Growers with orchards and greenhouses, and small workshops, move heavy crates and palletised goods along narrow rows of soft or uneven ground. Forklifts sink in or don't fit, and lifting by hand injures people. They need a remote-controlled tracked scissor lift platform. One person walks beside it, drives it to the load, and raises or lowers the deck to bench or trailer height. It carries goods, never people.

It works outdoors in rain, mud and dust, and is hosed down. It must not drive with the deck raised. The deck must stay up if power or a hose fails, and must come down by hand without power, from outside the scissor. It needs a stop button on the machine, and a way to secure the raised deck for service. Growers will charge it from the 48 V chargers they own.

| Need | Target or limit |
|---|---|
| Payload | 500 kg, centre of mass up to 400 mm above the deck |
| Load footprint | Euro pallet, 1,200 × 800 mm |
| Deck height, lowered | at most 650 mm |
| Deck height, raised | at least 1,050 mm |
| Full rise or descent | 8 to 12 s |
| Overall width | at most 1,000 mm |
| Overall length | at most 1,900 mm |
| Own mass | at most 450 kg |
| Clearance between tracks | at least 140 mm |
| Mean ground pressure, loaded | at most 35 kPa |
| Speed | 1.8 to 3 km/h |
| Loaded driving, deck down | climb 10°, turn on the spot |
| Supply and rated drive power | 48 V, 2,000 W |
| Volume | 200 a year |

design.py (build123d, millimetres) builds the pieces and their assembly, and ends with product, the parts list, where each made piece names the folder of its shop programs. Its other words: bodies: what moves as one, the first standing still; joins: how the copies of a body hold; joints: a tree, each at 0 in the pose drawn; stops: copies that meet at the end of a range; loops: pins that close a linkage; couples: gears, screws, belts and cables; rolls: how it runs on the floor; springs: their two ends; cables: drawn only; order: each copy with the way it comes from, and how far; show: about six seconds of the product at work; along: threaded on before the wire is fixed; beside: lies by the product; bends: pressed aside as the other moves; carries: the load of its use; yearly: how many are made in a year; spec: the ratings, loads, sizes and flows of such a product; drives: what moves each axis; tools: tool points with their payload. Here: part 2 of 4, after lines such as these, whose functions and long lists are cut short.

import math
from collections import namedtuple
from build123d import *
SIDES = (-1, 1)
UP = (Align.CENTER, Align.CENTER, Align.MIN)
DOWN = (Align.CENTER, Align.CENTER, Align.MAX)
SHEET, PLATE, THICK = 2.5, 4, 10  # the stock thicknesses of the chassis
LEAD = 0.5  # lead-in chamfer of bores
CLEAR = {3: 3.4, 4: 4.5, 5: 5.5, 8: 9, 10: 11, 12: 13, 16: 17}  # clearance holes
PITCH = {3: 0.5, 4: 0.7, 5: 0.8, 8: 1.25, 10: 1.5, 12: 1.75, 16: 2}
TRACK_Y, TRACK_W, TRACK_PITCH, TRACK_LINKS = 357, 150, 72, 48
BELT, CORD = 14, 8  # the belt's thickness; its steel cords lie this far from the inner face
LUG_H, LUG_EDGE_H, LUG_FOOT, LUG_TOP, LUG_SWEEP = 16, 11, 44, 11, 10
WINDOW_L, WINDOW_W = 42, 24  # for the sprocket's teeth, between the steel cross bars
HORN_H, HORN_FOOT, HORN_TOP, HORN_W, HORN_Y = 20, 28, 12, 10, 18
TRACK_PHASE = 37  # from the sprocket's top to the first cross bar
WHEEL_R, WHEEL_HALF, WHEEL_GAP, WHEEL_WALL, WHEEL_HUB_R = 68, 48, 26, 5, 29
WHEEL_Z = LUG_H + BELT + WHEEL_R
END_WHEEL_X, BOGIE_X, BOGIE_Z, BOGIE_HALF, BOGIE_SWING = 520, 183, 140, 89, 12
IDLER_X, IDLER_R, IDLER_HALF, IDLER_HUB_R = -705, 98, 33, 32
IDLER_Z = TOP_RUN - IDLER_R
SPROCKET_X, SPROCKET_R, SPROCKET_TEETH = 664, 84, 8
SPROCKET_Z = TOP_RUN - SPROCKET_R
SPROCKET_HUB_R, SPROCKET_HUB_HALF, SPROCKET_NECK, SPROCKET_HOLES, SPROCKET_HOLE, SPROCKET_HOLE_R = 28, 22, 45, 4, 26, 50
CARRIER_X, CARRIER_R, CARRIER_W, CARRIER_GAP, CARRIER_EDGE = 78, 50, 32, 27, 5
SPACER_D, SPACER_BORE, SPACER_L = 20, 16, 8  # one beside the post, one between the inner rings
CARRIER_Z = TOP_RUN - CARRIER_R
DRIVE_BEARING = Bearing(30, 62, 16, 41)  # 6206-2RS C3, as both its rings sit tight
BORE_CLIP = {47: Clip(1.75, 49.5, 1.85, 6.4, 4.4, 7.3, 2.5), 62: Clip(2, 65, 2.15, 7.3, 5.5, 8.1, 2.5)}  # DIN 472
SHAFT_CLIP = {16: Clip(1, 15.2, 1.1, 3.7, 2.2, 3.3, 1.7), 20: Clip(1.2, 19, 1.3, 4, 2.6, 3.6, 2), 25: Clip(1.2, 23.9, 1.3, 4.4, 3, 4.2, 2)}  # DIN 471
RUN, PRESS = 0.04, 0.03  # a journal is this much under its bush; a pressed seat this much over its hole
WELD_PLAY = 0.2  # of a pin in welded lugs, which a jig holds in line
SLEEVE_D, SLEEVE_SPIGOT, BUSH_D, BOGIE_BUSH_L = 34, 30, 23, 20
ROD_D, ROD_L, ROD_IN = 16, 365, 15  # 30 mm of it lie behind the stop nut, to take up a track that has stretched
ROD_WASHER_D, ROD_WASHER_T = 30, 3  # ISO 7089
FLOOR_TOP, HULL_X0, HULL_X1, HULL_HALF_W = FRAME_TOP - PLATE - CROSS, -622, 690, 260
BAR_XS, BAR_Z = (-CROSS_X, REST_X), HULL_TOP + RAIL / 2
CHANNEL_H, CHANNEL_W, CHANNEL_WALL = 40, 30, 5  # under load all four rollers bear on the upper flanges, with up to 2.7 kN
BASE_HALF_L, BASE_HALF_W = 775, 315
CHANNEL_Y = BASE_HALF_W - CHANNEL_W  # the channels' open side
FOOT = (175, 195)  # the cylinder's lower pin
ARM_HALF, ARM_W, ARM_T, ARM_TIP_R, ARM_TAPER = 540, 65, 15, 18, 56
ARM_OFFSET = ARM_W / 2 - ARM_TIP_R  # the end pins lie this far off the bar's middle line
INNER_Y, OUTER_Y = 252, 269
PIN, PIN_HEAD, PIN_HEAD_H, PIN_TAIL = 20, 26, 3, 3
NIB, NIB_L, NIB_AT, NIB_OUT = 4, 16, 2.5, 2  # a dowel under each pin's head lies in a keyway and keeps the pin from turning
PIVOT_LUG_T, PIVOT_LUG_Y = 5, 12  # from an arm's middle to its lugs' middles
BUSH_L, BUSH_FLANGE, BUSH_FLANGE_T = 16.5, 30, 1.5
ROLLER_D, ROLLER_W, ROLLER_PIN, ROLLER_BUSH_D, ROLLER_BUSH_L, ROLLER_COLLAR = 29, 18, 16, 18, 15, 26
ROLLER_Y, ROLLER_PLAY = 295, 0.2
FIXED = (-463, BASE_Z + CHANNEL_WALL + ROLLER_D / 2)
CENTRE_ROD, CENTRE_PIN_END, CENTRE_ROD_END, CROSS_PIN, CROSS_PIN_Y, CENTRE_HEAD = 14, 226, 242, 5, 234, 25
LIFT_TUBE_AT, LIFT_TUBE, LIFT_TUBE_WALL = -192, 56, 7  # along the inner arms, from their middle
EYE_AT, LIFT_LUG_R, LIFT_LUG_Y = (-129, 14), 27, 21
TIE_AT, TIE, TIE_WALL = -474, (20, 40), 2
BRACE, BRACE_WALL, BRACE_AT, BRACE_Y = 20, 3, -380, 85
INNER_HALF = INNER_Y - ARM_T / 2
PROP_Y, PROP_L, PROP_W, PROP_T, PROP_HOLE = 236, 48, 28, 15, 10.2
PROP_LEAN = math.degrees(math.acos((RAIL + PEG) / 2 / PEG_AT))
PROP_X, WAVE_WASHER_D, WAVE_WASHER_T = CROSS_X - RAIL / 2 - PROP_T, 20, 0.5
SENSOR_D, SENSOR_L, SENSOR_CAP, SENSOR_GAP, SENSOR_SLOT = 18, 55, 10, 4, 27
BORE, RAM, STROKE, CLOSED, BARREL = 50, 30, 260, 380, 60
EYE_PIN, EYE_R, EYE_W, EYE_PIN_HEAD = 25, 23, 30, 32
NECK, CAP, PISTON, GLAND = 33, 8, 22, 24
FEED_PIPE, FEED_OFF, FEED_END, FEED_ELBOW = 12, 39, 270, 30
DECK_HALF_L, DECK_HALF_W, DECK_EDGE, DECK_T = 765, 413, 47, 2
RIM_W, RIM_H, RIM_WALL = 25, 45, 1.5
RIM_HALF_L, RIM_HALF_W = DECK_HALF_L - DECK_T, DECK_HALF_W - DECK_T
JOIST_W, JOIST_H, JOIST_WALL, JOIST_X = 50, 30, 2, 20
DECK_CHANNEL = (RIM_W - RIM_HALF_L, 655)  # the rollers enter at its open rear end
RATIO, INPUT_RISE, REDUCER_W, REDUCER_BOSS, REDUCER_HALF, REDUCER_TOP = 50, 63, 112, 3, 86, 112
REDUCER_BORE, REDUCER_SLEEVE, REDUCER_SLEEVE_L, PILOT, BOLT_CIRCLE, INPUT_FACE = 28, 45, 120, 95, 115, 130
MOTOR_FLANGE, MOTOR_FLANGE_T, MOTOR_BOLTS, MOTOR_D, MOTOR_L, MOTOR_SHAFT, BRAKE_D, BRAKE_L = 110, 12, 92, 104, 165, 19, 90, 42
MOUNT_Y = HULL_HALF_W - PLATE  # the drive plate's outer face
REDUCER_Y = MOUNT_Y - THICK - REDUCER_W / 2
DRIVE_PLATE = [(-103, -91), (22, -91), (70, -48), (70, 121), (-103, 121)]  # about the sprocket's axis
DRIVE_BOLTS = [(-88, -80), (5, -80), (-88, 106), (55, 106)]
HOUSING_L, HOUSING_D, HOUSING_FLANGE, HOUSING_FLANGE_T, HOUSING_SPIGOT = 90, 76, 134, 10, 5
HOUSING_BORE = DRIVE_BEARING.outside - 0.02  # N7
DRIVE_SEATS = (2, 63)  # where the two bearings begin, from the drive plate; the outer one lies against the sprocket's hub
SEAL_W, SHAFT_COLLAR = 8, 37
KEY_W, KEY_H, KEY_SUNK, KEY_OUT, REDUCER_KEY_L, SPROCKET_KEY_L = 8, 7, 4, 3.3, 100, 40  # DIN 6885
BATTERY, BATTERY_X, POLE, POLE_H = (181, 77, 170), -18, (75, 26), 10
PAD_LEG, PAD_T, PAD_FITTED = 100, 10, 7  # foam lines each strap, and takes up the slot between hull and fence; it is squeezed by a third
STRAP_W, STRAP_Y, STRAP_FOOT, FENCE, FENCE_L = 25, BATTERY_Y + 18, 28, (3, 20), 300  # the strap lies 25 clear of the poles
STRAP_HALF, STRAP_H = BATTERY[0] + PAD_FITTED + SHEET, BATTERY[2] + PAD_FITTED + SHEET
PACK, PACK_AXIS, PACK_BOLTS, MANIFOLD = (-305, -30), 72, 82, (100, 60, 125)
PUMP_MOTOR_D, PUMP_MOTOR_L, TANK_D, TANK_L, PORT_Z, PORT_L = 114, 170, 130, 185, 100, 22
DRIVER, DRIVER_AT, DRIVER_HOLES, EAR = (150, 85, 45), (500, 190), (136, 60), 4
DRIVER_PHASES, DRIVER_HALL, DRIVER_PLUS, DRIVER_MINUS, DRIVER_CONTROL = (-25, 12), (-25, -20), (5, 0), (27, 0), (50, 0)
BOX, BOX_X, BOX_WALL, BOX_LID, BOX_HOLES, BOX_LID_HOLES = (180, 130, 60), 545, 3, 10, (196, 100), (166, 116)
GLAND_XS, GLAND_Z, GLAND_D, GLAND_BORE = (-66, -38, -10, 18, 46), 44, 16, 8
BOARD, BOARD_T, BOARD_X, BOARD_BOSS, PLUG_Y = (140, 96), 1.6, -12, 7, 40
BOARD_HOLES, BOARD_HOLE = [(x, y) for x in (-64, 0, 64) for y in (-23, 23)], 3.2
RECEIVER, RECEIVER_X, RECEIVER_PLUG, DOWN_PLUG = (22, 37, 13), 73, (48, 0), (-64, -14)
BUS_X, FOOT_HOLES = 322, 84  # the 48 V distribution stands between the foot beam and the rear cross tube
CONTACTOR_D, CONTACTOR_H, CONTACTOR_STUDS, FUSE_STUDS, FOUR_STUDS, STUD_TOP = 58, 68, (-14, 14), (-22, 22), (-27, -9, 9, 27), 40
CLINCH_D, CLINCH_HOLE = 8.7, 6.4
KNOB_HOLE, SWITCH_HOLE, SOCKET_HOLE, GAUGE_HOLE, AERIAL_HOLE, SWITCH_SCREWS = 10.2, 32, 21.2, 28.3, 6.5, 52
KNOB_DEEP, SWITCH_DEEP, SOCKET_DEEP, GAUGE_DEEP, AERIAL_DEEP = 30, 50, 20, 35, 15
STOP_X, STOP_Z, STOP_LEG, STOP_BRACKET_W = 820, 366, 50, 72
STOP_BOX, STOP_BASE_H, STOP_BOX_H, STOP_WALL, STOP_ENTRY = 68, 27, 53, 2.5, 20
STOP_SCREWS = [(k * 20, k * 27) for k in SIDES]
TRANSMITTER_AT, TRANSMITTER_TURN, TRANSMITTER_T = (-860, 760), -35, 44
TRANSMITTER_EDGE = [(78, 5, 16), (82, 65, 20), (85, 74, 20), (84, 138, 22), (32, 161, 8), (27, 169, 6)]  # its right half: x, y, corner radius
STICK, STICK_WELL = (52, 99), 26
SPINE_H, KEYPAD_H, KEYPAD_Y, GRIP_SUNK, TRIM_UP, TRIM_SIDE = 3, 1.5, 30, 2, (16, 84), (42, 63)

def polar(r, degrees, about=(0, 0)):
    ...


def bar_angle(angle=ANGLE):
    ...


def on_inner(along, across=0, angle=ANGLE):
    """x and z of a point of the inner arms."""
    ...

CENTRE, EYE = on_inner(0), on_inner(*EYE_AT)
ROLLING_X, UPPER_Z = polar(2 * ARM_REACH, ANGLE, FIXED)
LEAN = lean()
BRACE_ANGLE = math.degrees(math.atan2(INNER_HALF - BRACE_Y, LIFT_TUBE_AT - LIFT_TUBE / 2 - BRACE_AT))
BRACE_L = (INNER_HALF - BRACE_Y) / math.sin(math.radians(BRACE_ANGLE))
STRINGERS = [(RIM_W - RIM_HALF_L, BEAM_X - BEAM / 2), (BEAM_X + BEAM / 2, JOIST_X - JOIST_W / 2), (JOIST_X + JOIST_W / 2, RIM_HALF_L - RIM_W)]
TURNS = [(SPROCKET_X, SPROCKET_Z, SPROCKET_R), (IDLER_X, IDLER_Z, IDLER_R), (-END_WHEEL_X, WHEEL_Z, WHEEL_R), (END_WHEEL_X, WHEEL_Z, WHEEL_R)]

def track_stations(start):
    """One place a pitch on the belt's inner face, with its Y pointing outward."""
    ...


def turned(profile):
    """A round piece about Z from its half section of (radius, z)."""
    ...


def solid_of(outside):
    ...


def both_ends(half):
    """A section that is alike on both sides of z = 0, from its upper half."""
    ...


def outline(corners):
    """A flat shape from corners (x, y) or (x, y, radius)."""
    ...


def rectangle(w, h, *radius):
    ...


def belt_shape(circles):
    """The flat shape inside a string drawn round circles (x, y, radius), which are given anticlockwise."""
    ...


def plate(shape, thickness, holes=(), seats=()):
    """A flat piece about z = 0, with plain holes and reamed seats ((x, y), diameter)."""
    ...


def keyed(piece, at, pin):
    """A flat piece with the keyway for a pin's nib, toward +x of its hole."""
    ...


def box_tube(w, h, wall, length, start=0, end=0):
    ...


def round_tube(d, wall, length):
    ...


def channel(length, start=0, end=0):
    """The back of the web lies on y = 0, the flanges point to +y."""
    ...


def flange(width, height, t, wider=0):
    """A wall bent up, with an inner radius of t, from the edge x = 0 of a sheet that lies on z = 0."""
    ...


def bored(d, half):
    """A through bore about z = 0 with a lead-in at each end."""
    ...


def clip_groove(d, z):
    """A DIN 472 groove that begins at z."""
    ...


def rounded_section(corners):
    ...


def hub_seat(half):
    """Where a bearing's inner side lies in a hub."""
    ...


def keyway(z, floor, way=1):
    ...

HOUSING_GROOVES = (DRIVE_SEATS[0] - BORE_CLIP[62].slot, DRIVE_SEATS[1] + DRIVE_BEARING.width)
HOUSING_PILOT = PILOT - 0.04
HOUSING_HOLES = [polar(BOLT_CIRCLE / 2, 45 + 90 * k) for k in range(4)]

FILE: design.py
def make_axle_housing():
    """Its spigot and holes suit the output face of a size 075 reducer: pilot 95, M8 on 115."""
    pilot, bore = HOUSING_PILOT / 2, DRIVE_BEARING.outside
    with BuildPart() as part:
        add(solid_of([(pilot - LEAD, -HOUSING_SPIGOT), (pilot, LEAD - HOUSING_SPIGOT), (pilot, 0), (HOUSING_FLANGE / 2, 0), (HOUSING_FLANGE / 2, HOUSING_FLANGE_T),
                      (HOUSING_D / 2, HOUSING_FLANGE_T), (HOUSING_D / 2, HOUSING_L - 1), (HOUSING_D / 2 - 1, HOUSING_L)]))
        with Locations((0, 0, (HOUSING_L - HOUSING_SPIGOT) / 2)):
            add(bored(HOUSING_BORE, (HOUSING_L + HOUSING_SPIGOT) / 2), mode=Mode.SUBTRACT)
        for z in HOUSING_GROOVES:
            add(clip_groove(bore, z), mode=Mode.SUBTRACT)
        with Locations(*HOUSING_HOLES):
            Hole(CLEAR[8] / 2)
    return part.part


def make_drive_plate():
    with BuildPart() as part:
        add(plate(outline([(*c, 8) for c in DRIVE_PLATE]), THICK, [(at, CLEAR[8]) for at in HOUSING_HOLES] + [(at, 10) for at in DRIVE_BOLTS]))
        Hole(PILOT / 2)
    return part.part


# ================================================================ Scissor
ARM_FIXED_END, ARM_ROLLING_END, ROLLER_PIN_HOLE = (-ARM_HALF, -ARM_OFFSET), (ARM_HALF, ARM_OFFSET), PIN + WELD_PLAY
LUG_EYE = (EYE_AT[0] - LIFT_TUBE_AT, EYE_AT[1])


def arm(centre_hole):
    """A flat bar whose ends taper on one edge, so that the closed scissor clears base and deck."""
    edge, knee = ARM_W / 2, ARM_HALF - ARM_TAPER
    reach = math.hypot(ARM_TAPER, edge + ARM_OFFSET)
    touch = math.degrees(math.atan2(-edge - ARM_OFFSET, -ARM_TAPER) + math.acos(ARM_TIP_R / reach))
    with BuildSketch() as shape:
        with BuildLine():
            for way in SIDES:
                turn = 90 - 90 * way
                tip = (way * ARM_HALF, way * ARM_OFFSET)
                Polyline((-way * ARM_HALF, -way * edge), (way * knee, -way * edge), polar(ARM_TIP_R, touch + turn, tip))
                CenterArc(tip, ARM_TIP_R, touch + turn, 90 - touch)
        make_face()
    return plate(shape.sketch, ARM_T, [(ARM_ROLLING_END, ROLLER_PIN_HOLE)], [(ARM_FIXED_END, BUSH_D), ((0, 0), centre_hole)])


def make_inner_arm():
    return arm(BUSH_D)


def make_outer_arm():
    return keyed(arm(PIN), (0, 0), PIN)


def make_lifting_tube():
    return round_tube(LIFT_TUBE, LIFT_TUBE_WALL, 2 * INNER_HALF)


def make_lifting_lug():
    """About the lifting tube, along the inner arms."""
    r, nose, heel = LIFT_TUBE / 2 + 0.05, 72, 122
    toe = math.degrees(math.asin((LUG_EYE[1] - LIFT_LUG_R) / r))
    with BuildSketch() as shape:
        with BuildLine():
            Line(polar(r, toe), polar(LIFT_LUG_R, -90, LUG_EYE))
            eye = CenterArc(LUG_EYE, LIFT_LUG_R, -90, 90 + nose)
            TangentArc(eye @ 1, polar(r + 8, heel), tangent=eye % 1)
            Line(polar(r + 8, heel), polar(r, heel))
            CenterArc((0, 0), r, toe, heel - toe)
        make_face()
        fillet(shape.vertices().sort_by(Axis.X)[:3], 1.5)
    return keyed(plate(shape.sketch, THICK, seats=[(LUG_EYE, EYE_PIN + WELD_PLAY)]), LUG_EYE, EYE_PIN)


def make_tie_tube():
    return box_tube(*TIE, TIE_WALL, 2 * INNER_HALF)


def make_brace():
    return box_tube(BRACE, BRACE, BRACE_WALL, BRACE_L, 90 - BRACE_ANGLE, -BRACE_ANGLE)


def clipped_end(d, size, z):
    """A pin's end from z on: a DIN 471 groove, a tail and a chamfer."""
    clip = SHAFT_CLIP[size]
    return [(d / 2, z), (clip.groove / 2, z), (clip.groove / 2, z + clip.slot), (d / 2, z + clip.slot), (d / 2, z + clip.slot + PIN_TAIL - 1), (d / 2 - 1, z + clip.slot + PIN_TAIL)]


def headed(head, d):
    """A pin's head, and the start of its journal. All these pins are pushed in by hand."""
    return [(head / 2 - LEAD, -PIN_HEAD_H), (head / 2, LEAD - PIN_HEAD_H), (head / 2, 0), ((d - RUN) / 2, 0)]


LUG_PLAY = 0.6  # between a pair of welded lugs and the circlip
PIVOT_GRIP = 2 * PIVOT_LUG_Y + PIVOT_LUG_T + LUG_PLAY
EYE_GRIP = 2 * LIFT_LUG_Y + THICK + LUG_PLAY
PIVOT_PIN = headed(PIN_HEAD, PIN) + clipped_end(PIN - RUN, PIN, PIVOT_GRIP)
CYLINDER_PIN = headed(EYE_PIN_HEAD, EYE_PIN) + clipped_end(EYE_PIN - RUN, EYE_PIN, EYE_GRIP)
CENTRE_PIN_L = OUTER_Y + ARM_T / 2 - CENTRE_PIN_END  # its nib brings its cross hole in line with the other pin's
CENTRE_PIN = headed(CENTRE_HEAD, PIN) + [((PIN - RUN) / 2, CENTRE_PIN_L - 1), ((PIN - RUN) / 2 - 1, CENTRE_PIN_L)]
SOCKET_D, SOCKET_DEPTH, CROSS_PIN_AT = CENTRE_ROD + 0.25, CENTRE_ROD_END - CENTRE_PIN_END + 1, CENTRE_PIN_L - CROSS_PIN_Y + CENTRE_PIN_END
ROLLER_CLIP_Y = ROLLER_Y + ROLLER_W / 2 + ROLLER_PLAY


def roller_pin_outside(arm_y):
    """z = 0 is the arm's outer face."""
    face = arm_y + ARM_T / 2
    collar, d = ROLLER_Y - ROLLER_W / 2 - ROLLER_PLAY - face, ROLLER_PIN - RUN
    return [(PIN / 2 - 1, 2 - ARM_T), (PIN / 2, 3 - ARM_T), (PIN / 2, 0), (ROLLER_COLLAR / 2, 0), (ROLLER_COLLAR / 2, collar), (d / 2, collar), *clipped_end(d, ROLLER_PIN, ROLLER_CLIP_Y - face)]


def nibbed_pin(outside):
    with BuildPart() as part:
        add(solid_of(outside))
        with Locations(Plane((0, 0, NIB_AT), z_dir=(1, 0, 0))):
            Hole(NIB / 2)
    return part.part


def make_pivot_pin():
    return nibbed_pin(PIVOT_PIN)


def make_cylinder_pin():
    return nibbed_pin(CYLINDER_PIN)


def make_upper_roller_pin():
    return solid_of(roller_pin_outside(INNER_Y))


def make_lower_roller_pin():
    return solid_of(roller_pin_outside(OUTER_Y))


def make_centre_pin():
    r, floor = SOCKET_D / 2, CENTRE_PIN_L - SOCKET_DEPTH
    with BuildPart() as part:
        add(nibbed_pin(CENTRE_PIN))
        add(solid_of([(0.01, floor - 0.6 * r), (r, floor), (r, CENTRE_PIN_L - LEAD), (r + LEAD, CENTRE_PIN_L)]), mode=Mode.SUBTRACT)
        with Locations(Plane((0, 0, CROSS_PIN_AT), z_dir=(1, 0, 0))):
            Hole(CROSS_PIN / 2)
    return part.part


def make_centre_rod():
    with BuildPart() as part:
        Cylinder(CENTRE_ROD / 2, 2 * CENTRE_ROD_END)
        with Locations(*[Plane((0, 0, k * CROSS_PIN_Y), z_dir=(1, 0, 0)) for k in SIDES]):
            Hole(CROSS_PIN / 2)
    return part.part


SCISSOR_ROLLER = both_ends([(ROLLER_D / 2, ROLLER_W / 2 - 1), (ROLLER_D / 2 - 1, ROLLER_W / 2)])


def make_scissor_roller():
    with BuildPart() as part:
        add(solid_of(SCISSOR_ROLLER))
        add(bored(ROLLER_BUSH_D, ROLLER_W / 2), mode=Mode.SUBTRACT)
    return part.part


# ================================================================ Deck
PAN_SIDE_EAR, PAN_END_EAR = DECK_T - 0.5, 2 * DECK_T  # the walls reach past their bends to close the corners


def make_deck_pan():
    """Drawn as it is bent, with its working face down on z = 0."""
    a, b = DECK_HALF_L - 2 * DECK_T, DECK_HALF_W - 2 * DECK_T
    with BuildPart() as part:
        Box(2 * a, 2 * b, DECK_T, align=UP)
        with PolarLocations(a, 2):
            add(flange(2 * b, DECK_EDGE, DECK_T, PAN_END_EAR))
        with PolarLocations(b, 2, 90):
            add(flange(2 * a, DECK_EDGE, DECK_T, PAN_SIDE_EAR))
    return part.part


def make_rim_side():
    return box_tube(RIM_W, RIM_H, RIM_WALL, 2 * RIM_HALF_L - RIM_W, 45, -45)


def make_rim_end():
    return box_tube(RIM_W, RIM_H, RIM_WALL, 2 * RIM_HALF_W - RIM_W, 45, -45)


def make_deck_channel():
    return channel(DECK_CHANNEL[1] - DECK_CHANNEL[0])


def make_outrigger():
    return box_tube(RIM_W, CHANNEL_H, RIM_WALL, RIM_HALF_W - RIM_W - BASE_HALF_W)


def make_joist():
    return box_tube(JOIST_W, JOIST_H, JOIST_WALL, 2 * CHANNEL_Y)


def stringer(k):
    return box_tube(JOIST_W, JOIST_H, JOIST_WALL, STRINGERS[k][1] - STRINGERS[k][0])


def make_front_stringer():
    return stringer(0)


def make_middle_stringer():
    return stringer(1)


def make_rear_stringer():
    return stringer(2)


# ================================================================ Control board
def make_control_board():
    with BuildPart() as part:
        Box(*BOARD, BOARD_T, align=UP)
        with Locations(*BOARD_HOLES):
            Hole(BOARD_HOLE / 2)
    return part.part


# ================================================================ Bought: fasteners, bearings and seals
FLANGE_BOLT = {8: (13, 8.1, 18, 1.2), 10: (15, 9.2, 22.3, 1.5), 12: (16, 11.5, 26.6, 1.8)}  # DIN 6921: flats, head, flange, its edge
SOCKET_HEAD = {5: (8.5, 5, 4), 8: (13, 8, 6)}  # ISO 4762: head, its height, socket
PAN_HEAD = {3: (5.6, 2.4), 4: (8, 3.1), 5: (9.5, 3.7)}  # ISO 7045
Nut = namedtuple("Nut", "d flats h collar")
M16_NUT, M16_THIN, M16_LOCK = Nut(16, 24, 14.8, 0), Nut(16, 24, 8, 0), Nut(16, 24, 14.8, 4.8)
M10_LOCK, M8_LOCK, M5_LOCK, M4_LOCK = Nut(10, 16, 8.4, 3), Nut(8, 13, 6.8, 2.4), Nut(5, 8, 4.7, 1.5), Nut(4, 7, 3.2, 1.8)
KNOB_NUT, SOCKET_NUT, GAUGE_NUT, AERIAL_NUT, SENSOR_NUT = Nut(10, 14, 4, 0), Nut(21, 25, 5, 0), Nut(28, 32, 4, 0), Nut(6.35, 8, 2, 0), Nut(SENSOR_D, 24, 4, 0)


def hexagon(flats, h):
    with BuildPart() as part:
        with BuildSketch():
            RegularPolygon(flats / 2, 6, major_radius=False)
        extrude(amount=h)
        Cone(0.475 * flats + 1.732 * h, 0.475 * flats, h, align=UP, mode=Mode.INTERSECT)
    return part.part


def shank(d, length):
    return [(d / 2 - 0.6 * PITCH[d], -length), (d / 2, 0.6 * PITCH[d] - length), (d / 2, 0)]


def make_flange_bolt(d, length):
    flats, h, rim, edge = FLANGE_BOLT[d]
    with BuildPart() as part:
        add(solid_of([*shank(d, length), (rim / 2, 0), (rim / 2, edge), (flats / 2 - 0.5, edge + 0.22 * (rim - flats))]))
        add(hexagon(flats, h))
    return part.part


def make_socket_screw(d, length):
    head, h, socket = SOCKET_HEAD[d]
    with BuildPart() as part:
        add(solid_of([*shank(d, length), (head / 2, 0), (head / 2, 0.9 * h), (head / 2 - 0.1 * h, h)]))
        with BuildSketch(Plane.XY.offset(h)):
            RegularPolygon(socket / 2, 6, major_radius=False)
        extrude(amount=-0.55 * h, mode=Mode.SUBTRACT)
    return part.part


def make_pan_screw(d, length):
    head, h = PAN_HEAD[d]
    with BuildPart() as part:
        add(solid_of([*shank(d, length), (head / 2, 0), (head / 2, 0.45 * h), (0.29 * head, h)]))
        with Locations((0, 0, h)), PolarLocations(0, 2, angular_range=180):
            Box(0.5 * head, 0.12 * head, h, mode=Mode.SUBTRACT)
    return part.part


def make_nut(nut):
    with BuildPart() as part:
        add(hexagon(nut.flats, nut.h))
        if nut.collar:
            add(solid_of([(0.47 * nut.flats, nut.h), (0.4 * nut.flats, nut.h + nut.collar)]))
        Hole(nut.d / 2)
    return part.part


def make_tension_rod():
    with BuildPart() as part:
        Cylinder(ROD_D / 2, ROD_L, align=DOWN)
        chamfer(part.edges().filter_by(GeomType.CIRCLE), 0.6)
    return part.part


def ring(bore, outside, z0, z1):
    return turned([(bore / 2, z0), (outside / 2, z0), (outside / 2, z1), (bore / 2, z1)])


def make_rod_washer():
    return ring(CLEAR[ROD_D], ROD_WASHER_D, 0, ROD_WASHER_T)


def make_wave_washer():
    return ring(10.5, WAVE_WASHER_D, 0, WAVE_WASHER_T)


def make_clinch_nut():
    return turned([(2.5, -0.9), (CLINCH_HOLE / 2, -0.9), (CLINCH_HOLE / 2, 0), (CLINCH_D / 2, 0), (CLINCH_D / 2, 2), (2.5, 2)])


def make_inner_ring(bearing):
    return ring(bearing.bore, bearing.ring, 0, bearing.width)


def make_outer_ring(bearing):
    return ring(bearing.ring + 0.6, bearing.outside, 0, bearing.width)


def circlip(clip, band, eye):
    """A ring, which thins toward its gap, with a lug for the pliers on each side at radius eye."""
    across = clip.gap / 2 + clip.hole
    with BuildPart() as part:
        with BuildSketch():
            add(band)
            with Locations(*[(k * across, -math.sqrt(eye**2 - across**2)) for k in SIDES]):
                Circle(0.48 * clip.lug)
                Circle(clip.hole / 2, mode=Mode.SUBTRACT)
            Rectangle(clip.gap, clip.groove, align=(Align.CENTER, Align.MAX), mode=Mode.SUBTRACT)
        extrude(amount=clip.t)
    return part.part


def make_bore_circlip(d):
    clip = BORE_CLIP[d]
    with BuildSketch() as band:
        Circle(clip.groove / 2)
        with Locations((0, -0.2 * clip.back)):
            Circle(clip.groove / 2 - 0.8 * clip.back, mode=Mode.SUBTRACT)
    return circlip(clip, band.sketch, (clip.groove - clip.lug) / 2)


def make_shaft_circlip(d):
    clip = SHAFT_CLIP[d]
    with BuildSketch() as band:
        with Locations((0, 0.2 * clip.back)):
            Circle(clip.groove / 2 + 0.8 * clip.back)
        Circle(clip.groove / 2, mode=Mode.SUBTRACT)
    return circlip(clip, band.sketch, (clip.groove + clip.lug) / 2)


def make_flanged_bush():
    return turned([(PIN / 2, BUSH_FLANGE_T - BUSH_L), (BUSH_D / 2, BUSH_FLANGE_T - BUSH_L), (BUSH_D / 2, 0), (BUSH_FLANGE / 2, 0), (BUSH_FLANGE / 2, BUSH_FLANGE_T), (PIN / 2, BUSH_FLANGE_T)])


def make_wrapped_bush(bore, outside, length):
    lead, edge = math.tan(math.radians(20)), 0.1 * (outside - bore)
    half = [(bore / 2, length / 2 - edge), (bore / 2 + edge, length / 2), (outside / 2 - lead, length / 2), (outside / 2, length / 2 - 1)]
    with BuildPart() as part:
        with Locations((0, 0, length / 2)):
            add(turned(half + [(r, -z) for r, z in reversed(half)]))
        Box(0.1 + 0.008 * outside, outside, length, align=(Align.CENTER, Align.MAX, Align.MIN), mode=Mode.SUBTRACT)  # the joint
    return part.part


def make_shaft_seal():
    """The air side lies on z = 0."""
    r, out = SPROCKET_NECK / 2, DRIVE_BEARING.outside / 2
    return turned([(r + 1.8, 0), (out - 0.6, 0), (out, 0.8), (out, SEAL_W), (out - 2.3, SEAL_W), (out - 2.3, 2.2), (r + 2.6, 2.2), (r + 2.9, SEAL_W - 1), (r + 1.4, SEAL_W - 1), (r, SEAL_W - 3), (r + 1.6, 2.2)])


def make_key(w, h, length):
    with BuildPart() as part:
        with BuildSketch():
            SlotOverall(length, w)
        extrude(amount=h)
        chamfer(part.edges().group_by(Axis.Z)[0] + part.edges().group_by(Axis.Z)[-1], 0.3)
    return part.part


def make_pin_nib():
    return solid_of([(NIB / 2 - 0.2, 0), (NIB / 2, 0.6), (NIB / 2, NIB_L - 0.6), (NIB / 2 - 0.2, NIB_L)])


def make_spring_pin(d, length):
    with BuildPart() as part:
        add(ring(0.6 * d, d, -length, 0))
        Box(0.12 * d, d, 2 * length, align=(Align.CENTER, Align.MAX, Align.CENTER), mode=Mode.SUBTRACT)
    return part.part


# ================================================================ Bought: rubber track
def track_lug(way):
    """It stands on the belt's outer face, sweeps back toward the edge and gets lower there."""
    sunk = 7
    with BuildPart() as part:
        for y, h, shift in ((WINDOW_W / 2 + 1, LUG_H, -LUG_SWEEP / 2), (TRACK_W / 2, LUG_EDGE_H, LUG_SWEEP / 2)):
            spread = LUG_FOOT / 2 + sunk * (LUG_FOOT - LUG_TOP) / 2 / LUG_H
            with BuildSketch(Plane.XY.offset(way * y)):
                Polygon((shift - spread, BELT - sunk), (shift + spread, BELT - sunk), (shift + LUG_TOP / 2, BELT + h), (shift - LUG_TOP / 2, BELT + h), align=None)
        loft(ruled=True)
    return part.part


def make_track():
    """Drawn in the machine's x and z, as it lies on its wheels."""
    with BuildPart() as horn:
        with BuildSketch():
            Polygon((-HORN_FOOT / 2, 1), (-HORN_TOP / 2, -HORN_H), (HORN_TOP / 2, -HORN_H), (HORN_FOOT / 2, 1), align=None)
        extrude(amount=HORN_W / 2, both=True)
    link = [track_lug(way) for way in SIDES] + [Pos(0, 0, way * HORN_Y) * horn.part for way in SIDES]
    with BuildPart() as part:
        with BuildSketch():
            add(belt_shape([(x, z, r + BELT) for x, z, r in TURNS]))
            add(belt_shape(TURNS), mode=Mode.SUBTRACT)
        extrude(amount=TRACK_W / 2, both=True)
        with Locations(*track_stations(TRACK_PHASE)):
            add(link)
        with Locations(*track_stations(TRACK_PHASE - TRACK_PITCH / 2)):
            Box(WINDOW_L, 3 * BELT, WINDOW_W, mode=Mode.SUBTRACT)
        Box(3 * SPROCKET_X, BELT, TRACK_W, align=(Align.CENTER, Align.MAX, Align.CENTER), mode=Mode.SUBTRACT)  # the floor flattens the lugs
    return part.part


# ================================================================ Bought: reducer and motor
INPUT_R, GEAR_R, INPUT_SOCKET_R, INPUT_LIP, INPUT_NECK, INPUT_END = 12, 50, 18, 15, -48, 58
MOTOR_PILOT, MOTOR_SHAFT_L, MOTOR_KEY, MOTOR_KEY_AT, MOTOR_KEY_FLOOR, ROTOR_D = 80, 40, (6, 6, 25), 24, 6, 60
MOTOR_END = -MOTOR_FLANGE_T - MOTOR_L
OUTLET_Z, OUTLET_R = MOTOR_END + 22, MOTOR_D / 2 + 6
REDUCER_TAPPED = 18


def make_reducer_housing():
    """The output runs along Z, the input along X; the motor's flange is at -x."""
    input_axis = Plane((0, INPUT_RISE, 0), x_dir=(0, 1, 0), z_dir=(1, 0, 0))
    with BuildPart() as part:
        with BuildSketch():
            RectangleRounded(2 * REDUCER_HALF, 2 * REDUCER_HALF, 12)
        extrude(amount=REDUCER_W / 2 - REDUCER_BOSS, both=True)
        Cylinder(HOUSING_FLANGE / 2, REDUCER_W)
        Cylinder(HOUSING_PILOT / 2, REDUCER_W + 6)
        with BuildSketch(input_axis):
            RectangleRounded(*[2 * (REDUCER_TOP - INPUT_RISE)] * 2, 12)
        extrude(amount=REDUCER_HALF, both=True)
        with BuildSketch(input_axis.offset(-INPUT_FACE)):
            RectangleRounded(MOTOR_FLANGE, MOTOR_FLANGE, 8)
            with GridLocations(MOTOR_BOLTS, MOTOR_BOLTS, 2, 2):
                Circle(4, mode=Mode.SUBTRACT)
        extrude(amount=MOTOR_FLANGE_T)
        with Locations(input_axis):
            add(solid_of([(35, -INPUT_FACE), (35, -REDUCER_HALF)]))
            add(solid_of([(MOTOR_PILOT / 2, -INPUT_FACE), (MOTOR_PILOT / 2, 4 - INPUT_FACE), (INPUT_LIP + 0.05, 4 - INPUT_FACE), (INPUT_LIP + 0.05, 11.9 - INPUT_FACE),
                          (INPUT_SOCKET_R + 0.05, 11.9 - INPUT_FACE), (INPUT_SOCKET_R + 0.05, INPUT_NECK + 0.1), (INPUT_R + 0.05, INPUT_NECK + 0.1), (INPUT_R + 0.05, INPUT_END + 0.1)]), mode=Mode.SUBTRACT)
        Cylinder(GEAR_R + 2, 28.2, mode=Mode.SUBTRACT)
        Hole(REDUCER_SLEEVE / 2 + 0.05)
        with Locations(*[(x, y, k * REDUCER_W / 2) for x, y in HOUSING_HOLES for k in SIDES]):
            Cylinder(4, 2 * REDUCER_TAPPED, mode=Mode.SUBTRACT)
    return part.part

def make_reducer_output():
    with BuildPart() as part:
        Cylinder(REDUCER_SLEEVE / 2, REDUCER_SLEEVE_L)
        Cylinder(GEAR_R, 28)
        Hole(REDUCER_BORE / 2)
        Box(REDUCER_BORE / 2 + KEY_OUT, KEY_W, REDUCER_SLEEVE_L, align=(Align.MIN, Align.CENTER, Align.CENTER), mode=Mode.SUBTRACT)
    return part.part


def make_reducer_input():
    """z = 0 is the motor's face."""
    neck, depth = INPUT_FACE + INPUT_NECK, MOTOR_SHAFT_L + 3
    with BuildPart() as part:
        add(solid_of([(INPUT_LIP, 5), (INPUT_LIP, 12), (INPUT_SOCKET_R, 12), (INPUT_SOCKET_R, neck), (INPUT_R, neck), (INPUT_R, INPUT_FACE + INPUT_END)]))
        Cylinder(MOTOR_SHAFT / 2 + 0.01, depth, align=UP, mode=Mode.SUBTRACT)
        Box(MOTOR_KEY_FLOOR + MOTOR_KEY[1] + 0.3, MOTOR_KEY[0], depth, align=(Align.MIN, Align.CENTER, Align.MIN), mode=Mode.SUBTRACT)
    return part.part


def rotor_outside(play=0):
    shaft, core = MOTOR_SHAFT / 2 + play, ROTOR_D / 2 + 10 * play
    return [(shaft, MOTOR_END - 25 - play), (shaft, MOTOR_END + 20 - play), (core, MOTOR_END + 20 - play), (core, play - 25), (shaft, play - 25), (shaft, MOTOR_SHAFT_L)]


def make_motor_case():
    """z = 0 is its flange's face; the cables leave at +x."""
    with BuildPart() as part:
        with BuildSketch():
            RectangleRounded(MOTOR_FLANGE, MOTOR_FLANGE, 8)
            with GridLocations(MOTOR_BOLTS, MOTOR_BOLTS, 2, 2):
                Circle(CLEAR[8] / 2, mode=Mode.SUBTRACT)
        extrude(amount=-MOTOR_FLANGE_T)
        add(solid_of([(MOTOR_D / 2 - 3, MOTOR_END), (MOTOR_D / 2, MOTOR_END + 3), (MOTOR_D / 2, -1), ((MOTOR_PILOT - RUN) / 2, -1), ((MOTOR_PILOT - RUN) / 2, 3)]))
        with Locations((0, 0, OUTLET_Z)):
            Box(OUTLET_R, 56, 26, align=(Align.MIN, Align.CENTER, Align.CENTER))
        add(solid_of(rotor_outside(0.05)), mode=Mode.SUBTRACT)
    return part.part


def make_motor_rotor():
    with BuildPart() as part:
        add(solid_of(rotor_outside()))
        with BuildSketch(keyway(MOTOR_KEY_AT, MOTOR_KEY_FLOOR)):
            SlotOverall(MOTOR_KEY[2], MOTOR_KEY[0])
        extrude(amount=MOTOR_KEY[1], mode=Mode.SUBTRACT)
    return part.part


def make_motor_brake():
    with BuildPart() as part:
        add(solid_of([(BRAKE_D / 2 - 4, MOTOR_END - BRAKE_L), (BRAKE_D / 2, MOTOR_END - BRAKE_L + 4), (BRAKE_D / 2, MOTOR_END)]))
        add(solid_of(rotor_outside(0.05)), mode=Mode.SUBTRACT)
    return part.part


# ================================================================ Bought: cylinder and power pack
BARREL_END = NECK + CAP + STROKE + PISTON + GLAND
PISTON_TOP = CLOSED - NECK - CAP  # from the rod's eye


def cylinder_eye():
    """Its pin runs along Y; its neck points to +z."""
    with BuildPart() as part:
        Cylinder(EYE_R, EYE_W, rotation=(90, 0, 0))
        Box(RAM + 2, EYE_W, NECK, align=UP)
        Cylinder(EYE_PIN / 2, EYE_W, rotation=(90, 0, 0), mode=Mode.SUBTRACT)
    return part.part


def make_cylinder_barrel():
    """About its eye; the oil enters by the block at +y."""
    top, seal = NECK + CAP, BARREL_END - GLAND
    with BuildPart() as part:
        add(cylinder_eye())
        add(turned([(0, NECK), (BARREL / 2 - 2, NECK), (BARREL / 2, NECK + 2), (BARREL / 2, BARREL_END - 2), (BARREL / 2 - 2, BARREL_END), (RAM / 2 + 0.05, BARREL_END),
                    (RAM / 2 + 0.05, seal), (BORE / 2, seal), (BORE / 2, top), (0, top)]))
        with Locations((0, FEED_OFF - 1, top + 10)):
            Box(20, 20, 20)
        with Locations((0, FEED_OFF - 9, FEED_END - 30)):
            Box(10, 6, 16)
    return part.part


def make_cylinder_pipe():
    start = NECK + CAP + 20
    with BuildPart() as part:
        with Locations((0, FEED_OFF, start)):
            Cylinder(FEED_PIPE / 2, FEED_END - start, align=UP)
            add(hexagon(17, 12))
        with Locations((0, FEED_OFF, FEED_END)):
            Box(17, 17, 20)
        with Locations(Plane((-8, FEED_OFF, FEED_END), x_dir=(0, 0, 1), z_dir=(-1, 0, 0))):
            add(hexagon(17, FEED_ELBOW - 8))  # G 1/4 swivel
    return part.part


def make_cylinder_rod():
    with BuildPart() as part:
        add(cylinder_eye())
        add(solid_of([(RAM / 2, NECK), (RAM / 2, PISTON_TOP - PISTON), (BORE / 2 - 0.05, PISTON_TOP - PISTON), (BORE / 2 - 0.05, PISTON_TOP)]))
    return part.part


PACK_TAPPED = 21
SOLENOID_D, SOLENOID_L, SOLENOID_Y, VALVE_D, VALVE_H = 46, 60, -80, 36, 45
PUMP_TOP = PACK_AXIS + PUMP_MOTOR_D / 2
SOLENOID_STUDS = [(k * 11, SOLENOID_Y, PUMP_TOP + SOLENOID_D + 10) for k in SIDES]
PUMP_STUDS = [(0, y, PUMP_TOP + 14) for y in (-150, -185)]
SOLENOID_PLUG, VALVE_PLUG = (SOLENOID_D / 2, SOLENOID_Y + 15, PUMP_TOP + SOLENOID_D / 2), (VALVE_D / 2 + 18, 0, MANIFOLD[2] + 25)
VALVE_PULL, REGULATOR_Z = (30, 0, MANIFOLD[2] + VALVE_H + 14), 55


def stud(at, length, d=8):
    """A terminal that ends at a point, and reaches down from it."""
    with BuildPart() as part:
        with Locations(at):
            Cylinder(d / 2, length, align=DOWN)
            with Locations((0, 0, -d - 2)):
                add(hexagon(1.6 * d, 0.6 * d))
    return part.part


def make_pump_manifold():
    """It holds the gear pump, the check valve and the relief valve; z = 0 is the floor's top."""
    with BuildPart() as part:
        Box(*MANIFOLD, align=UP)
        with Locations(Plane((MANIFOLD[0] / 2, 0, PORT_Z), z_dir=(1, 0, 0)), Plane((-MANIFOLD[0] / 2, 0, PORT_Z), z_dir=(-1, 0, 0))):
            add(hexagon(19, PORT_L))  # G 1/4 port, and the relief valve's cap
        with GridLocations(PACK_BOLTS, 0, 2, 1):
            Cylinder(5, PACK_TAPPED, align=UP, mode=Mode.SUBTRACT)
    return part.part


def pack_drum(way, d, length, edge):
    with BuildPart() as part:
        with Locations(Plane((0, way * MANIFOLD[1] / 2, PACK_AXIS), z_dir=(0, way, 0))):
            add(rounded_section([(0, 0), (d / 2, 0), (d / 2, length, edge), (0, length)]))
    return part.part


def make_pump_motor():
    with BuildPart() as part:
        add(pack_drum(-1, PUMP_MOTOR_D, PUMP_MOTOR_L, 6))
        add([stud(at, 16) for at in PUMP_STUDS])
    return part.part


def make_oil_tank():
    with BuildPart() as part:
        add(pack_drum(1, TANK_D, TANK_L, 15))
        with Locations((0, 90, PACK_AXIS)):
            Cylinder(16, TANK_D / 2 + 22, align=UP)  # filler and breather
    return part.part


def make_pump_solenoid():
    with BuildPart() as part:
        with Locations((0, SOLENOID_Y, PUMP_TOP)):
            Box(SOLENOID_D, SOLENOID_L, SOLENOID_D - 4, align=UP)
        fillet(part.edges().filter_by(Axis.Z), 8)
        add([stud(at, 16) for at in SOLENOID_STUDS])
    return part.part


def make_lowering_valve():
    """A pull cable on its head opens it without power; a spring shuts it again."""
    with BuildPart() as part:
        with Locations((0, 0, MANIFOLD[2])):
            add(solid_of([(VALVE_D / 2, 0), (VALVE_D / 2, VALVE_H), (10, VALVE_H), (10, VALVE_H + 22)]))
        with Locations(Plane(VALVE_PULL, z_dir=(-1, 0, 0))):
            Cylinder(5, VALVE_PULL[0], align=UP)
        with Locations(VALVE_PLUG):
            Box(22, 24, 24, align=(Align.MAX, Align.CENTER, Align.CENTER))
    return part.part


def make_flow_regulator():
    """A pressure-compensated cartridge between the lowering valve and the tank: the deck sinks as fast as it rises, whatever its load."""
    with BuildPart() as part:
        with Locations(Plane((MANIFOLD[0] / 2, 0, REGULATOR_Z), z_dir=(1, 0, 0))):
            add(hexagon(22, 12))
    return part.part


# ================================================================ Bought: electrics
def make_battery():
    """Its poles lie on the -y side, plus at +x."""
    with BuildPart() as part:
        Box(BATTERY[0] - 2, BATTERY[1] - 2, BATTERY[2], align=UP)
        with Locations((0, 0, BATTERY[2])):
            Box(*BATTERY[:2], 16, align=DOWN)
        Box(*BATTERY[:2], 26, align=UP)
        fillet(part.edges().filter_by(Axis.Z), 4)
        fillet(part.faces().sort_by(Axis.Z)[-1].edges(), 3)
        with Locations(*[(k * POLE[0], -POLE[1], BATTERY[2]) for k in SIDES]):
            Cylinder(6, POLE_H, align=UP)
    return part.part


def make_battery_pad():
    """One strip along the strap's top and down both legs; z = 0 is the strap's underside."""
    x = STRAP_HALF - SHEET
    half = [(x, 0, SHEET), (x, -PAD_LEG), (x - PAD_T, -PAD_LEG), (x - PAD_T, -PAD_T)]
    with BuildPart() as part:
        with BuildSketch(Plane.XZ):
            add(outline(half + [(-c[0], *c[1:]) for c in reversed(half)]))
        extrude(amount=STRAP_W / 2, both=True)
    return part.part


def make_battery_cushion():
    with BuildPart() as part:
        Box(FENCE_L, PAD_T, STRAP_W)
    return part.part


def make_motor_driver():
    length, width, h = DRIVER
    with BuildPart() as part:
        Box(length, width, EAR, align=UP)
        Box(length - 28, width, h, align=UP)
        with Locations((0, 0, 2 * EAR)), GridLocations(12, width, 9, 2):
            Box(6, 8, h, align=UP, mode=Mode.SUBTRACT)  # cooling ribs
        with GridLocations(*DRIVER_HOLES, 2, 2):
            Hole(CLEAR[5] / 2)
        for at, size in ((DRIVER_PHASES, (18, 36, 18)), (DRIVER_HALL, (12, 16, 14)), (DRIVER_CONTROL, (14, 14, 14))):
            with Locations((*at, h)):
                Box(*size, align=UP)
        add([stud((*at, h + 12), 12, 6) for at in (DRIVER_PLUS, DRIVER_MINUS)])
    return part.part


def foot(width):
    with BuildPart() as part:
        with BuildSketch():
            RectangleRounded(FOOT_HOLES + 16, width, 5)
            with GridLocations(FOOT_HOLES, 0, 2, 1):
                Circle(CLEAR[5] / 2, mode=Mode.SUBTRACT)
        extrude(amount=EAR)
    return part.part


def make_contactor():
    with BuildPart() as part:
        add(foot(30))
        Cylinder(CONTACTOR_D / 2, CONTACTOR_H, align=UP)
        add([stud((0, y, CONTACTOR_H + 16), 16) for y in CONTACTOR_STUDS])
    return part.part


def stud_block(xs):
    with BuildPart() as part:
        add(foot(30))
        Box(FOOT_HOLES - 14, 30, STUD_TOP - 16, align=UP)
        Box(xs[-1] - xs[0] + 14, 16, STUD_TOP - 13, align=UP)
        add([stud((x, 0, STUD_TOP), 16) for x in xs])
    return part.part


def make_main_fuse():
    return stud_block(FUSE_STUDS)


def make_fuse_block():
    """Its studs take minus, the drivers' bus, the switched supply and the battery; three thin cables leave at +y."""
    return stud_block(FOUR_STUDS)


def make_minus_bar():
    return stud_block(FOUR_STUDS)


GLANDS = [*[((x, s * BOX[1] / 2, GLAND_Z), (0, s, 0)) for s in SIDES for x in GLAND_XS], ((-BOX[0] / 2, DOWN_PLUG[1], GLAND_Z), (-1, 0, 0)), ((BOX[0] / 2, 0, GLAND_Z), (1, 0, 0))]
BOARD_SCREWS, BOARD_Z, LID_TAPPED = [(BOARD_X + x, y) for x, y in BOARD_HOLES], BOX_WALL + BOARD_BOSS, 10


def box_shell(h):
    with BuildPart() as part:
        with BuildSketch():
            RectangleRounded(*BOX[:2], 7)
        extrude(amount=h)
        with BuildSketch(Plane.XY.offset(BOX_WALL)):
            Rectangle(BOX[0] - 2 * BOX_WALL, BOX[1] - 2 * BOX_WALL)
            with GridLocations(*BOX_LID_HOLES, 2, 2):
                Circle(6, mode=Mode.SUBTRACT)
        extrude(amount=h, mode=Mode.SUBTRACT)
    return part.part


def make_control_box():
    with BuildPart() as part:
        add(box_shell(BOX[2]))
        with BuildSketch():
            with GridLocations(BOX_HOLES[0] - 2, 0, 2, 1):
                Rectangle(18, BOX_HOLES[1] + 16)
            with GridLocations(*BOX_HOLES, 2, 2):
                Circle(CLEAR[5] / 2, mode=Mode.SUBTRACT)
        extrude(amount=EAR)
        with Locations(*[(*at, BOX_WALL) for at in BOARD_SCREWS]):
            add(ring(3, 7, 0, BOARD_BOSS))
        with Locations((0, 0, BOX[2])), GridLocations(*BOX_LID_HOLES, 2, 2):
            Cylinder(2, LID_TAPPED, align=DOWN, mode=Mode.SUBTRACT)
        with Locations(*[Plane(at, z_dir=way) for at, way in GLANDS]):
            Cylinder(GLAND_D / 2, BOX_WALL, align=DOWN, mode=Mode.SUBTRACT)
    return part.part


def make_control_box_lid():
    with BuildPart() as part:
        add(box_shell(BOX_LID))
        with GridLocations(*BOX_LID_HOLES, 2, 2):
            Hole(CLEAR[4] / 2)
    return part.part


def make_cable_gland(d=GLAND_D):
    body = d / 2 + 1.5
    with BuildPart() as part:
        add(solid_of([(d / 2, -8), (d / 2, 7), (body, 7), (body, 17), (body - 3, 22)]))
        add(hexagon(2 * body, 5))
        Hole(GLAND_BORE / 2)
    return part.part


def make_receiver():
    with BuildPart() as part:
        Box(*RECEIVER, align=UP)
        fillet(part.edges().filter_by(Axis.Z), 2)
    return part.part


# The stop button in its box, whose back lies on z = 0; the cable enters at -y.
STOP_ENTRY_AT = (0, -STOP_BOX / 2, STOP_BASE_H / 2)


def stop_shell(h):
    with BuildPart() as part:
        with BuildSketch():
            RectangleRounded(STOP_BOX, STOP_BOX, 5)
        extrude(amount=h)
        with BuildSketch(Plane.XY.offset(STOP_WALL)):
            RectangleRounded(STOP_BOX - 2 * STOP_WALL, STOP_BOX - 2 * STOP_WALL, 3)
        extrude(amount=h, mode=Mode.SUBTRACT)
    return part.part


def make_stop_button_box():
    with BuildPart() as part:
        add(stop_shell(STOP_BASE_H))
        with Locations(*STOP_SCREWS):
            Hole(CLEAR[4] / 2)
        with Locations(Plane(STOP_ENTRY_AT, z_dir=(0, 1, 0))):
            Cylinder(STOP_ENTRY / 2, STOP_WALL, align=UP, mode=Mode.SUBTRACT)
    return part.part


def make_stop_button_lid():
    """Its outer face lies on z = 0."""
    with BuildPart() as part:
        add(stop_shell(STOP_BOX_H - STOP_BASE_H))
        fillet(part.edges().group_by(Axis.Z)[0], 2)
        Hole(11.1)
        with GridLocations(STOP_BOX - 13, STOP_BOX - 13, 2, 2):
            Cylinder(3, 3, mode=Mode.SUBTRACT)  # its sunk screws
    return part.part


def make_stop_button_body():
    return solid_of([(14.5, -9), (14.5, -STOP_WALL), (11, -STOP_WALL), (11, 0), (14.75, 0), (14.75, 10), (13.5, 11)])


def make_stop_button_head():
    return rounded_section([(0, 11), (9, 11), (9, 20), (20, 20, 1.5), (20, 39, 9.5), (0, 39)])


def make_stop_button_contacts():
    with BuildPart() as part:
        with Locations((0, 0, -9)):
            Box(38, 20, 34, align=DOWN)
    return part.part


# The panel's fittings: z = 0 is the panel's outer face.
def make_lowering_knob():
    """The pull cable's bulkhead end with its knob, drawn at rest"""
    r = KNOB_NUT.d / 2
    return rounded_section([(0, -KNOB_DEEP), (r, -KNOB_DEEP), (r, 0), (9, 0), (9, 5), (3, 5), (3, 20), (8, 20), (17, 30, 3), (17, 38, 3), (0, 38)])


def make_main_switch():
    with BuildPart() as part:
        with BuildSketch():
            RectangleRounded(SWITCH_SCREWS + 14, 40, 8)
            with GridLocations(SWITCH_SCREWS, 0, 2, 1):
                Circle(CLEAR[5] / 2, mode=Mode.SUBTRACT)
        extrude(amount=EAR)
        add(solid_of([(SWITCH_HOLE / 2 - 0.5, 15 - SWITCH_DEEP), (SWITCH_HOLE / 2 - 0.5, 12)]))
        with Locations((0, 0, 12)):
            Box(9, 38, 18, align=UP)  # the knob
        with GridLocations(0, 18, 1, 2):
            Cylinder(4, SWITCH_DEEP, align=DOWN)
    return part.part


def make_charging_socket():
    """Its two live sleeves lie sunk in plastic; the pins are on the charger's plug."""
    r = SOCKET_NUT.d / 2
    with BuildPart() as part:
        add(solid_of([(r, -SOCKET_DEEP), (r, 0), (14, 0), (14, 3), (r, 3), (r, 13)]))
        with Locations((0, 0, 13)), GridLocations(8, 0, 2, 1):
            Cylinder(1.5, 12, align=DOWN, mode=Mode.SUBTRACT)
    return part.part


def make_charging_socket_cap():
    r = SOCKET_NUT.d / 2
    return turned([(r, 5), (13.5, 5), (13.5, 15), (12.5, 16), (0, 16), (0, 13), (r, 13)])


def make_charge_gauge():
    return solid_of([(GAUGE_NUT.d / 2, -GAUGE_DEEP), (GAUGE_NUT.d / 2, 0), (18.5, 0), (17, 4)])


def make_aerial_socket():
    return solid_of([(2, -AERIAL_DEEP), (2, -SHEET - 2), (4.5, -SHEET - 2), (4.5, -SHEET), (AERIAL_NUT.d / 2, -SHEET), (AERIAL_NUT.d / 2, 9)])


def make_aerial():
    return turned([(AERIAL_NUT.d / 2, 3), (4.5, 3), (4.5, 16), (3.5, 50), (0, 52), (0, 9), (AERIAL_NUT.d / 2, 9)])


def make_limit_switch():
    """Its sensing face lies on z = 0."""
    r = SENSOR_D / 2
    return solid_of([(r - 1, -SENSOR_L), (r, 1 - SENSOR_L), (r, -SENSOR_CAP), (r - 1, -SENSOR_CAP), (r - 1, 0)])


# ================================================================ Bought: transmitter, with its face on z = 0 and y upward
def pair(x, y, z=0):
    return [(k * x, y, z) for k in SIDES]


def symmetric(half):
    return outline(half + [(-c[0], *c[1:]) for c in reversed(half)])


def trim_slider():
    """A ribbed slider along X, in its well."""
    with BuildPart() as part:
        with BuildSketch():
            SlotOverall(14, 5.5)
        extrude(amount=0.5)
        with GridLocations(1.8, 0, 5, 1):
            Box(1.2, 4.5, 2, align=UP)
    return part.part


def make_transmitter_case():
    with BuildPart() as part:
        extrude(symmetric(TRANSMITTER_EDGE), amount=-TRANSMITTER_T)
        fillet(part.faces().sort_by(Axis.Z)[0].edges(), 5)
        fillet(part.faces().sort_by(Axis.Z)[-1].edges(), 2.5)
        with BuildSketch():
            add(outline([(49, 0), (90, 0), (90, 72), (62, 59, 4), (49, 48, 4)]))
            mirror(about=Plane.YZ)
        extrude(amount=-GRIP_SUNK, mode=Mode.SUBTRACT)  # the grips
        with BuildSketch(Plane.XY.offset(-GRIP_SUNK)):
            for k in SIDES:
                with Locations(*[(k * 67, y) for y in (20, 35, 50)]):
                    SlotOverall(18, 7, rotation=k * 20)
        extrude(amount=1.5)  # their ribs
        with Locations(*pair(60, 4, -TRANSMITTER_T / 2)):
            Box(15, 8, TRANSMITTER_T - 8)  # feet
        extrude(symmetric([(22, 56, 3), (22, 161, 5)]), amount=SPINE_H, taper=25)
        with BuildSketch(), Locations((0, KEYPAD_Y + 1)):
            RectangleRounded(94, 46, 3)
        extrude(amount=KEYPAD_H)  # the keypad's frame
        with BuildSketch():
            add(outline([(23, 60, 1), (60, 60, 2), (66, 67, 1), (26, 67, 3)]))
            mirror(about=Plane.YZ)
        extrude(amount=KEYPAD_H)  # the side trims' housings
        with Locations(*pair(*STICK)):
            Cone(STICK_WELL + 4, STICK_WELL + 2, 3, align=UP)
            Cylinder(STICK_WELL, 16, mode=Mode.SUBTRACT)
        with Locations(*pair(*TRIM_SIDE, KEYPAD_H), *[Location(at, 90) for at in pair(*TRIM_UP, SPINE_H)]):
            add(trim_slider())
        with BuildSketch(Plane.XY.offset(SPINE_H)), Locations((0, 68)):
            RectangleRounded(22, 17, 5)
        extrude(amount=1)  # power button
        with Locations(Plane((0, 86, SPINE_H), z_dir=(0, 1, 0))):
            add(ring(8, 17, -2.5, 2.5))  # strap eye
    return part.part


PANEL_T = 0.8


def make_transmitter_aerial():
    """The dark cap on the case's top edge, about its middle."""
    with BuildPart() as part:
        extrude(symmetric([(22, 0), (18, 5, 3)]), amount=12, both=True)
    return part.part


def make_transmitter_screen():
    return plate(symmetric([(12, 95, 2), (19, 103, 2), (19, 155, 5)]), PANEL_T)


def make_transmitter_keypad():
    with BuildPart() as part:
        add(plate(outline(rectangle(89, 44, 2)), PANEL_T, [((x, 17), 2.5) for x in (-39, -31, 35)]))  # with its three lamps
        with GridLocations(12.5, 0, 4, 1):
            Box(11, 16, 0.8, align=UP)
            Cylinder(4.5, 1.8, align=UP)
        with Locations(*pair(35, 0)):
            Cylinder(5, 1.5, align=UP)
    return part.part


def make_transmitter_shoulder():
    return plate(outline([(34, 153, 2), (41, 134, 2), (75, 131, 1), (69, 140, 3)]), PANEL_T)


def make_transmitter_gimbal():
    with BuildPart() as part:
        add(solid_of([(STICK_WELL, -8), (STICK_WELL, -1)]))
        with Locations((0, 0, -1)):
            Box(36, 28, 8, mode=Mode.SUBTRACT)
        with Locations((0, 0, -5)):
            Cylinder(8, 34, rotation=(0, 90, 0))
        split(bisect_by=Plane.XY.offset(-8))
        add(solid_of([(2, 0), (2, 14), (5, 14), (5, 28), (3.5, 29)]))  # the stick
        with Locations((0, 0, 29)), PolarLocations(4.5, 10):
            Box(4, 1, 4, mode=Mode.SUBTRACT)  # its toothed crown
    return part.part


def make_transmitter_toggle():
    with BuildPart() as part:
        add(hexagon(9, 2))
        add(solid_of([(3, 2), (3, 5), (1.2, 5), (1.6, 15)]))
    return part.part


# ================================================================ Places. Where there is one a side, the left one comes first.
X, Y, Z = (1, 0, 0), (0, 1, 0), (0, 0, 1)


def neg(way):
    return tuple(-v for v in way)


def in_xz(degrees):
    c, s = polar(1, degrees)
    return c, 0, s


def facing(at, z_dir, x_dir=None):
    return Location(Plane(at, x_dir=x_dir, z_dir=z_dir))


def across(xz, y, way=-1, angle=0):
    """A piece whose Z runs across the machine. With way = -1 its X and Y are the machine's x and z."""
    return facing((xz[0], y, xz[1]), (0, way, 0), in_xz(angle))


def lengthwise(x, y, z, way=1):
    return facing((x, y, z), (way, 0, 0), (0, way, 0))


def crosswise(x, z, y=0):
    return Location((x, y, z), 90)


def sides_of_frame(y, z, x=0):
    return [Location((x, -y, z)), Location((x, y, z), 180)]


def ends_of_frame(x, z):
    return [Location((-x, 0, z), -90), Location((x, 0, z), 90)]


def on_floor(at, rise=0, turn=0):
    return Location((*at, FLOOR_TOP + rise), turn)


def on_panel(at, out=0):
    return lengthwise(HULL_X1 + out, *at)


def on_tensioner(x, way=1):
    return [lengthwise(x, y, IDLER_Z, way) for y in TRACK_YS]


def on_drive(z, angle=0):
    return [across(SPROCKET, s * (MOUNT_Y + z), s, angle) for s in SIDES]


def both_faces(xz, y, half):
    return [across(xz, y + k * half, k) for k in SIDES]


def placed(piece, places):
    return [at * piece for at in places]


TRACK_YS = [s * TRACK_Y for s in SIDES]
SPROCKET, IDLER, CARRIER, UPPER = (SPROCKET_X, SPROCKET_Z), (IDLER_X, IDLER_Z), (CARRIER_X, CARRIER_Z), (FIXED[0], UPPER_Z)
LOWER_ROLLER, UPPER_ROLLER = (ROLLING_X, FIXED[1]), (ROLLING_X, UPPER_Z)
BOGIES = [((k * BOGIE_X, BOGIE_Z), y) for y in TRACK_YS for k in SIDES]
END_WHEELS = [((k * END_WHEEL_X, WHEEL_Z), y) for y in TRACK_YS for k in SIDES]
BOGIE_WHEELS = [((xz[0] + k * BOGIE_HALF, WHEEL_Z), y) for xz, y in BOGIES for k in SIDES]
IDLERS = [(IDLER, y) for y in TRACK_YS]
HUBS = [(xz, y, WHEEL_HALF) for xz, y in END_WHEELS + BOGIE_WHEELS] + [(xz, y, IDLER_HALF) for xz, y in IDLERS]
CARRIER_YS = [y + k * (CARRIER_GAP + CARRIER_W / 2) for y in TRACK_YS for k in SIDES]
HUB_BEARINGS = [at for xz, y, half in HUBS for at in both_faces(xz, y, hub_seat(half))]
CARRIER_BEARINGS = [at for y in CARRIER_YS for at in both_faces(CARRIER, y, SPACER_L / 2)]
DRIVE_BEARINGS = [at for z in DRIVE_SEATS for at in on_drive(z)]
MOTORS = [facing((SPROCKET_X - INPUT_FACE, s * REDUCER_Y, SPROCKET_Z + INPUT_RISE), X, neg(Z)) for s in SIDES]
BRACES = [facing((x, s * (INNER_HALF + BRACE_Y) / 2, z), in_xz(bar_angle() + s * 90), Vector(in_xz(bar_angle())) - Vector(0, s * math.tan(math.radians(BRACE_ANGLE)), 0))
          for x, z in [on_inner((BRACE_AT + LIFT_TUBE_AT - LIFT_TUBE / 2) / 2)] for s in SIDES]
ARM_BUSHES = [(FIXED, INNER_Y), (CENTRE, INNER_Y), (UPPER, OUTER_Y)]
PIVOTS = [(xz, s, y - PIVOT_LUG_Y - PIVOT_LUG_T / 2) for xz, y in ((FIXED, INNER_Y), (UPPER, OUTER_Y)) for s in SIDES]
ROLLERS = [(xz, s) for xz in (LOWER_ROLLER, UPPER_ROLLER) for s in SIDES]
EYE_PIN_Y = -LIFT_LUG_Y - THICK / 2
PIVOT_PINS = [across(xz, s * y, s) for xz, s, y in PIVOTS]
CYLINDER_PINS = [across(FOOT, EYE_PIN_Y, 1), across(EYE, EYE_PIN_Y, 1, bar_angle())]
CENTRE_PINS = [across(CENTRE, s * (OUTER_Y + ARM_T / 2), -s, -bar_angle()) for s in SIDES]
NIBS = [at * facing((d / 2 + NIB_OUT - NIB_L, 0, NIB_AT), X) for pins, d in ((PIVOT_PINS, PIN), (CYLINDER_PINS, EYE_PIN), (CENTRE_PINS, PIN)) for at in pins]
AT_BARREL = facing((EYE[0], 0, EYE[1]), in_xz(LEAN + 180), in_xz(LEAN - 90))
AT_PACK, AT_BOX, AT_STOP = on_floor(PACK), on_floor((BOX_X, 0)), Pos(STOP_X, 0, STOP_Z + PLATE)
PROPS = [facing((PROP_X + PROP_T / 2, s * PROP_Y, BAR_Z), X, (0, *polar(1, 90 + s * PROP_LEAN))) for s in SIDES]  # stowed, leaning inward
PROP_NUT_X = PROP_X - WAVE_WASHER_T - 0.2
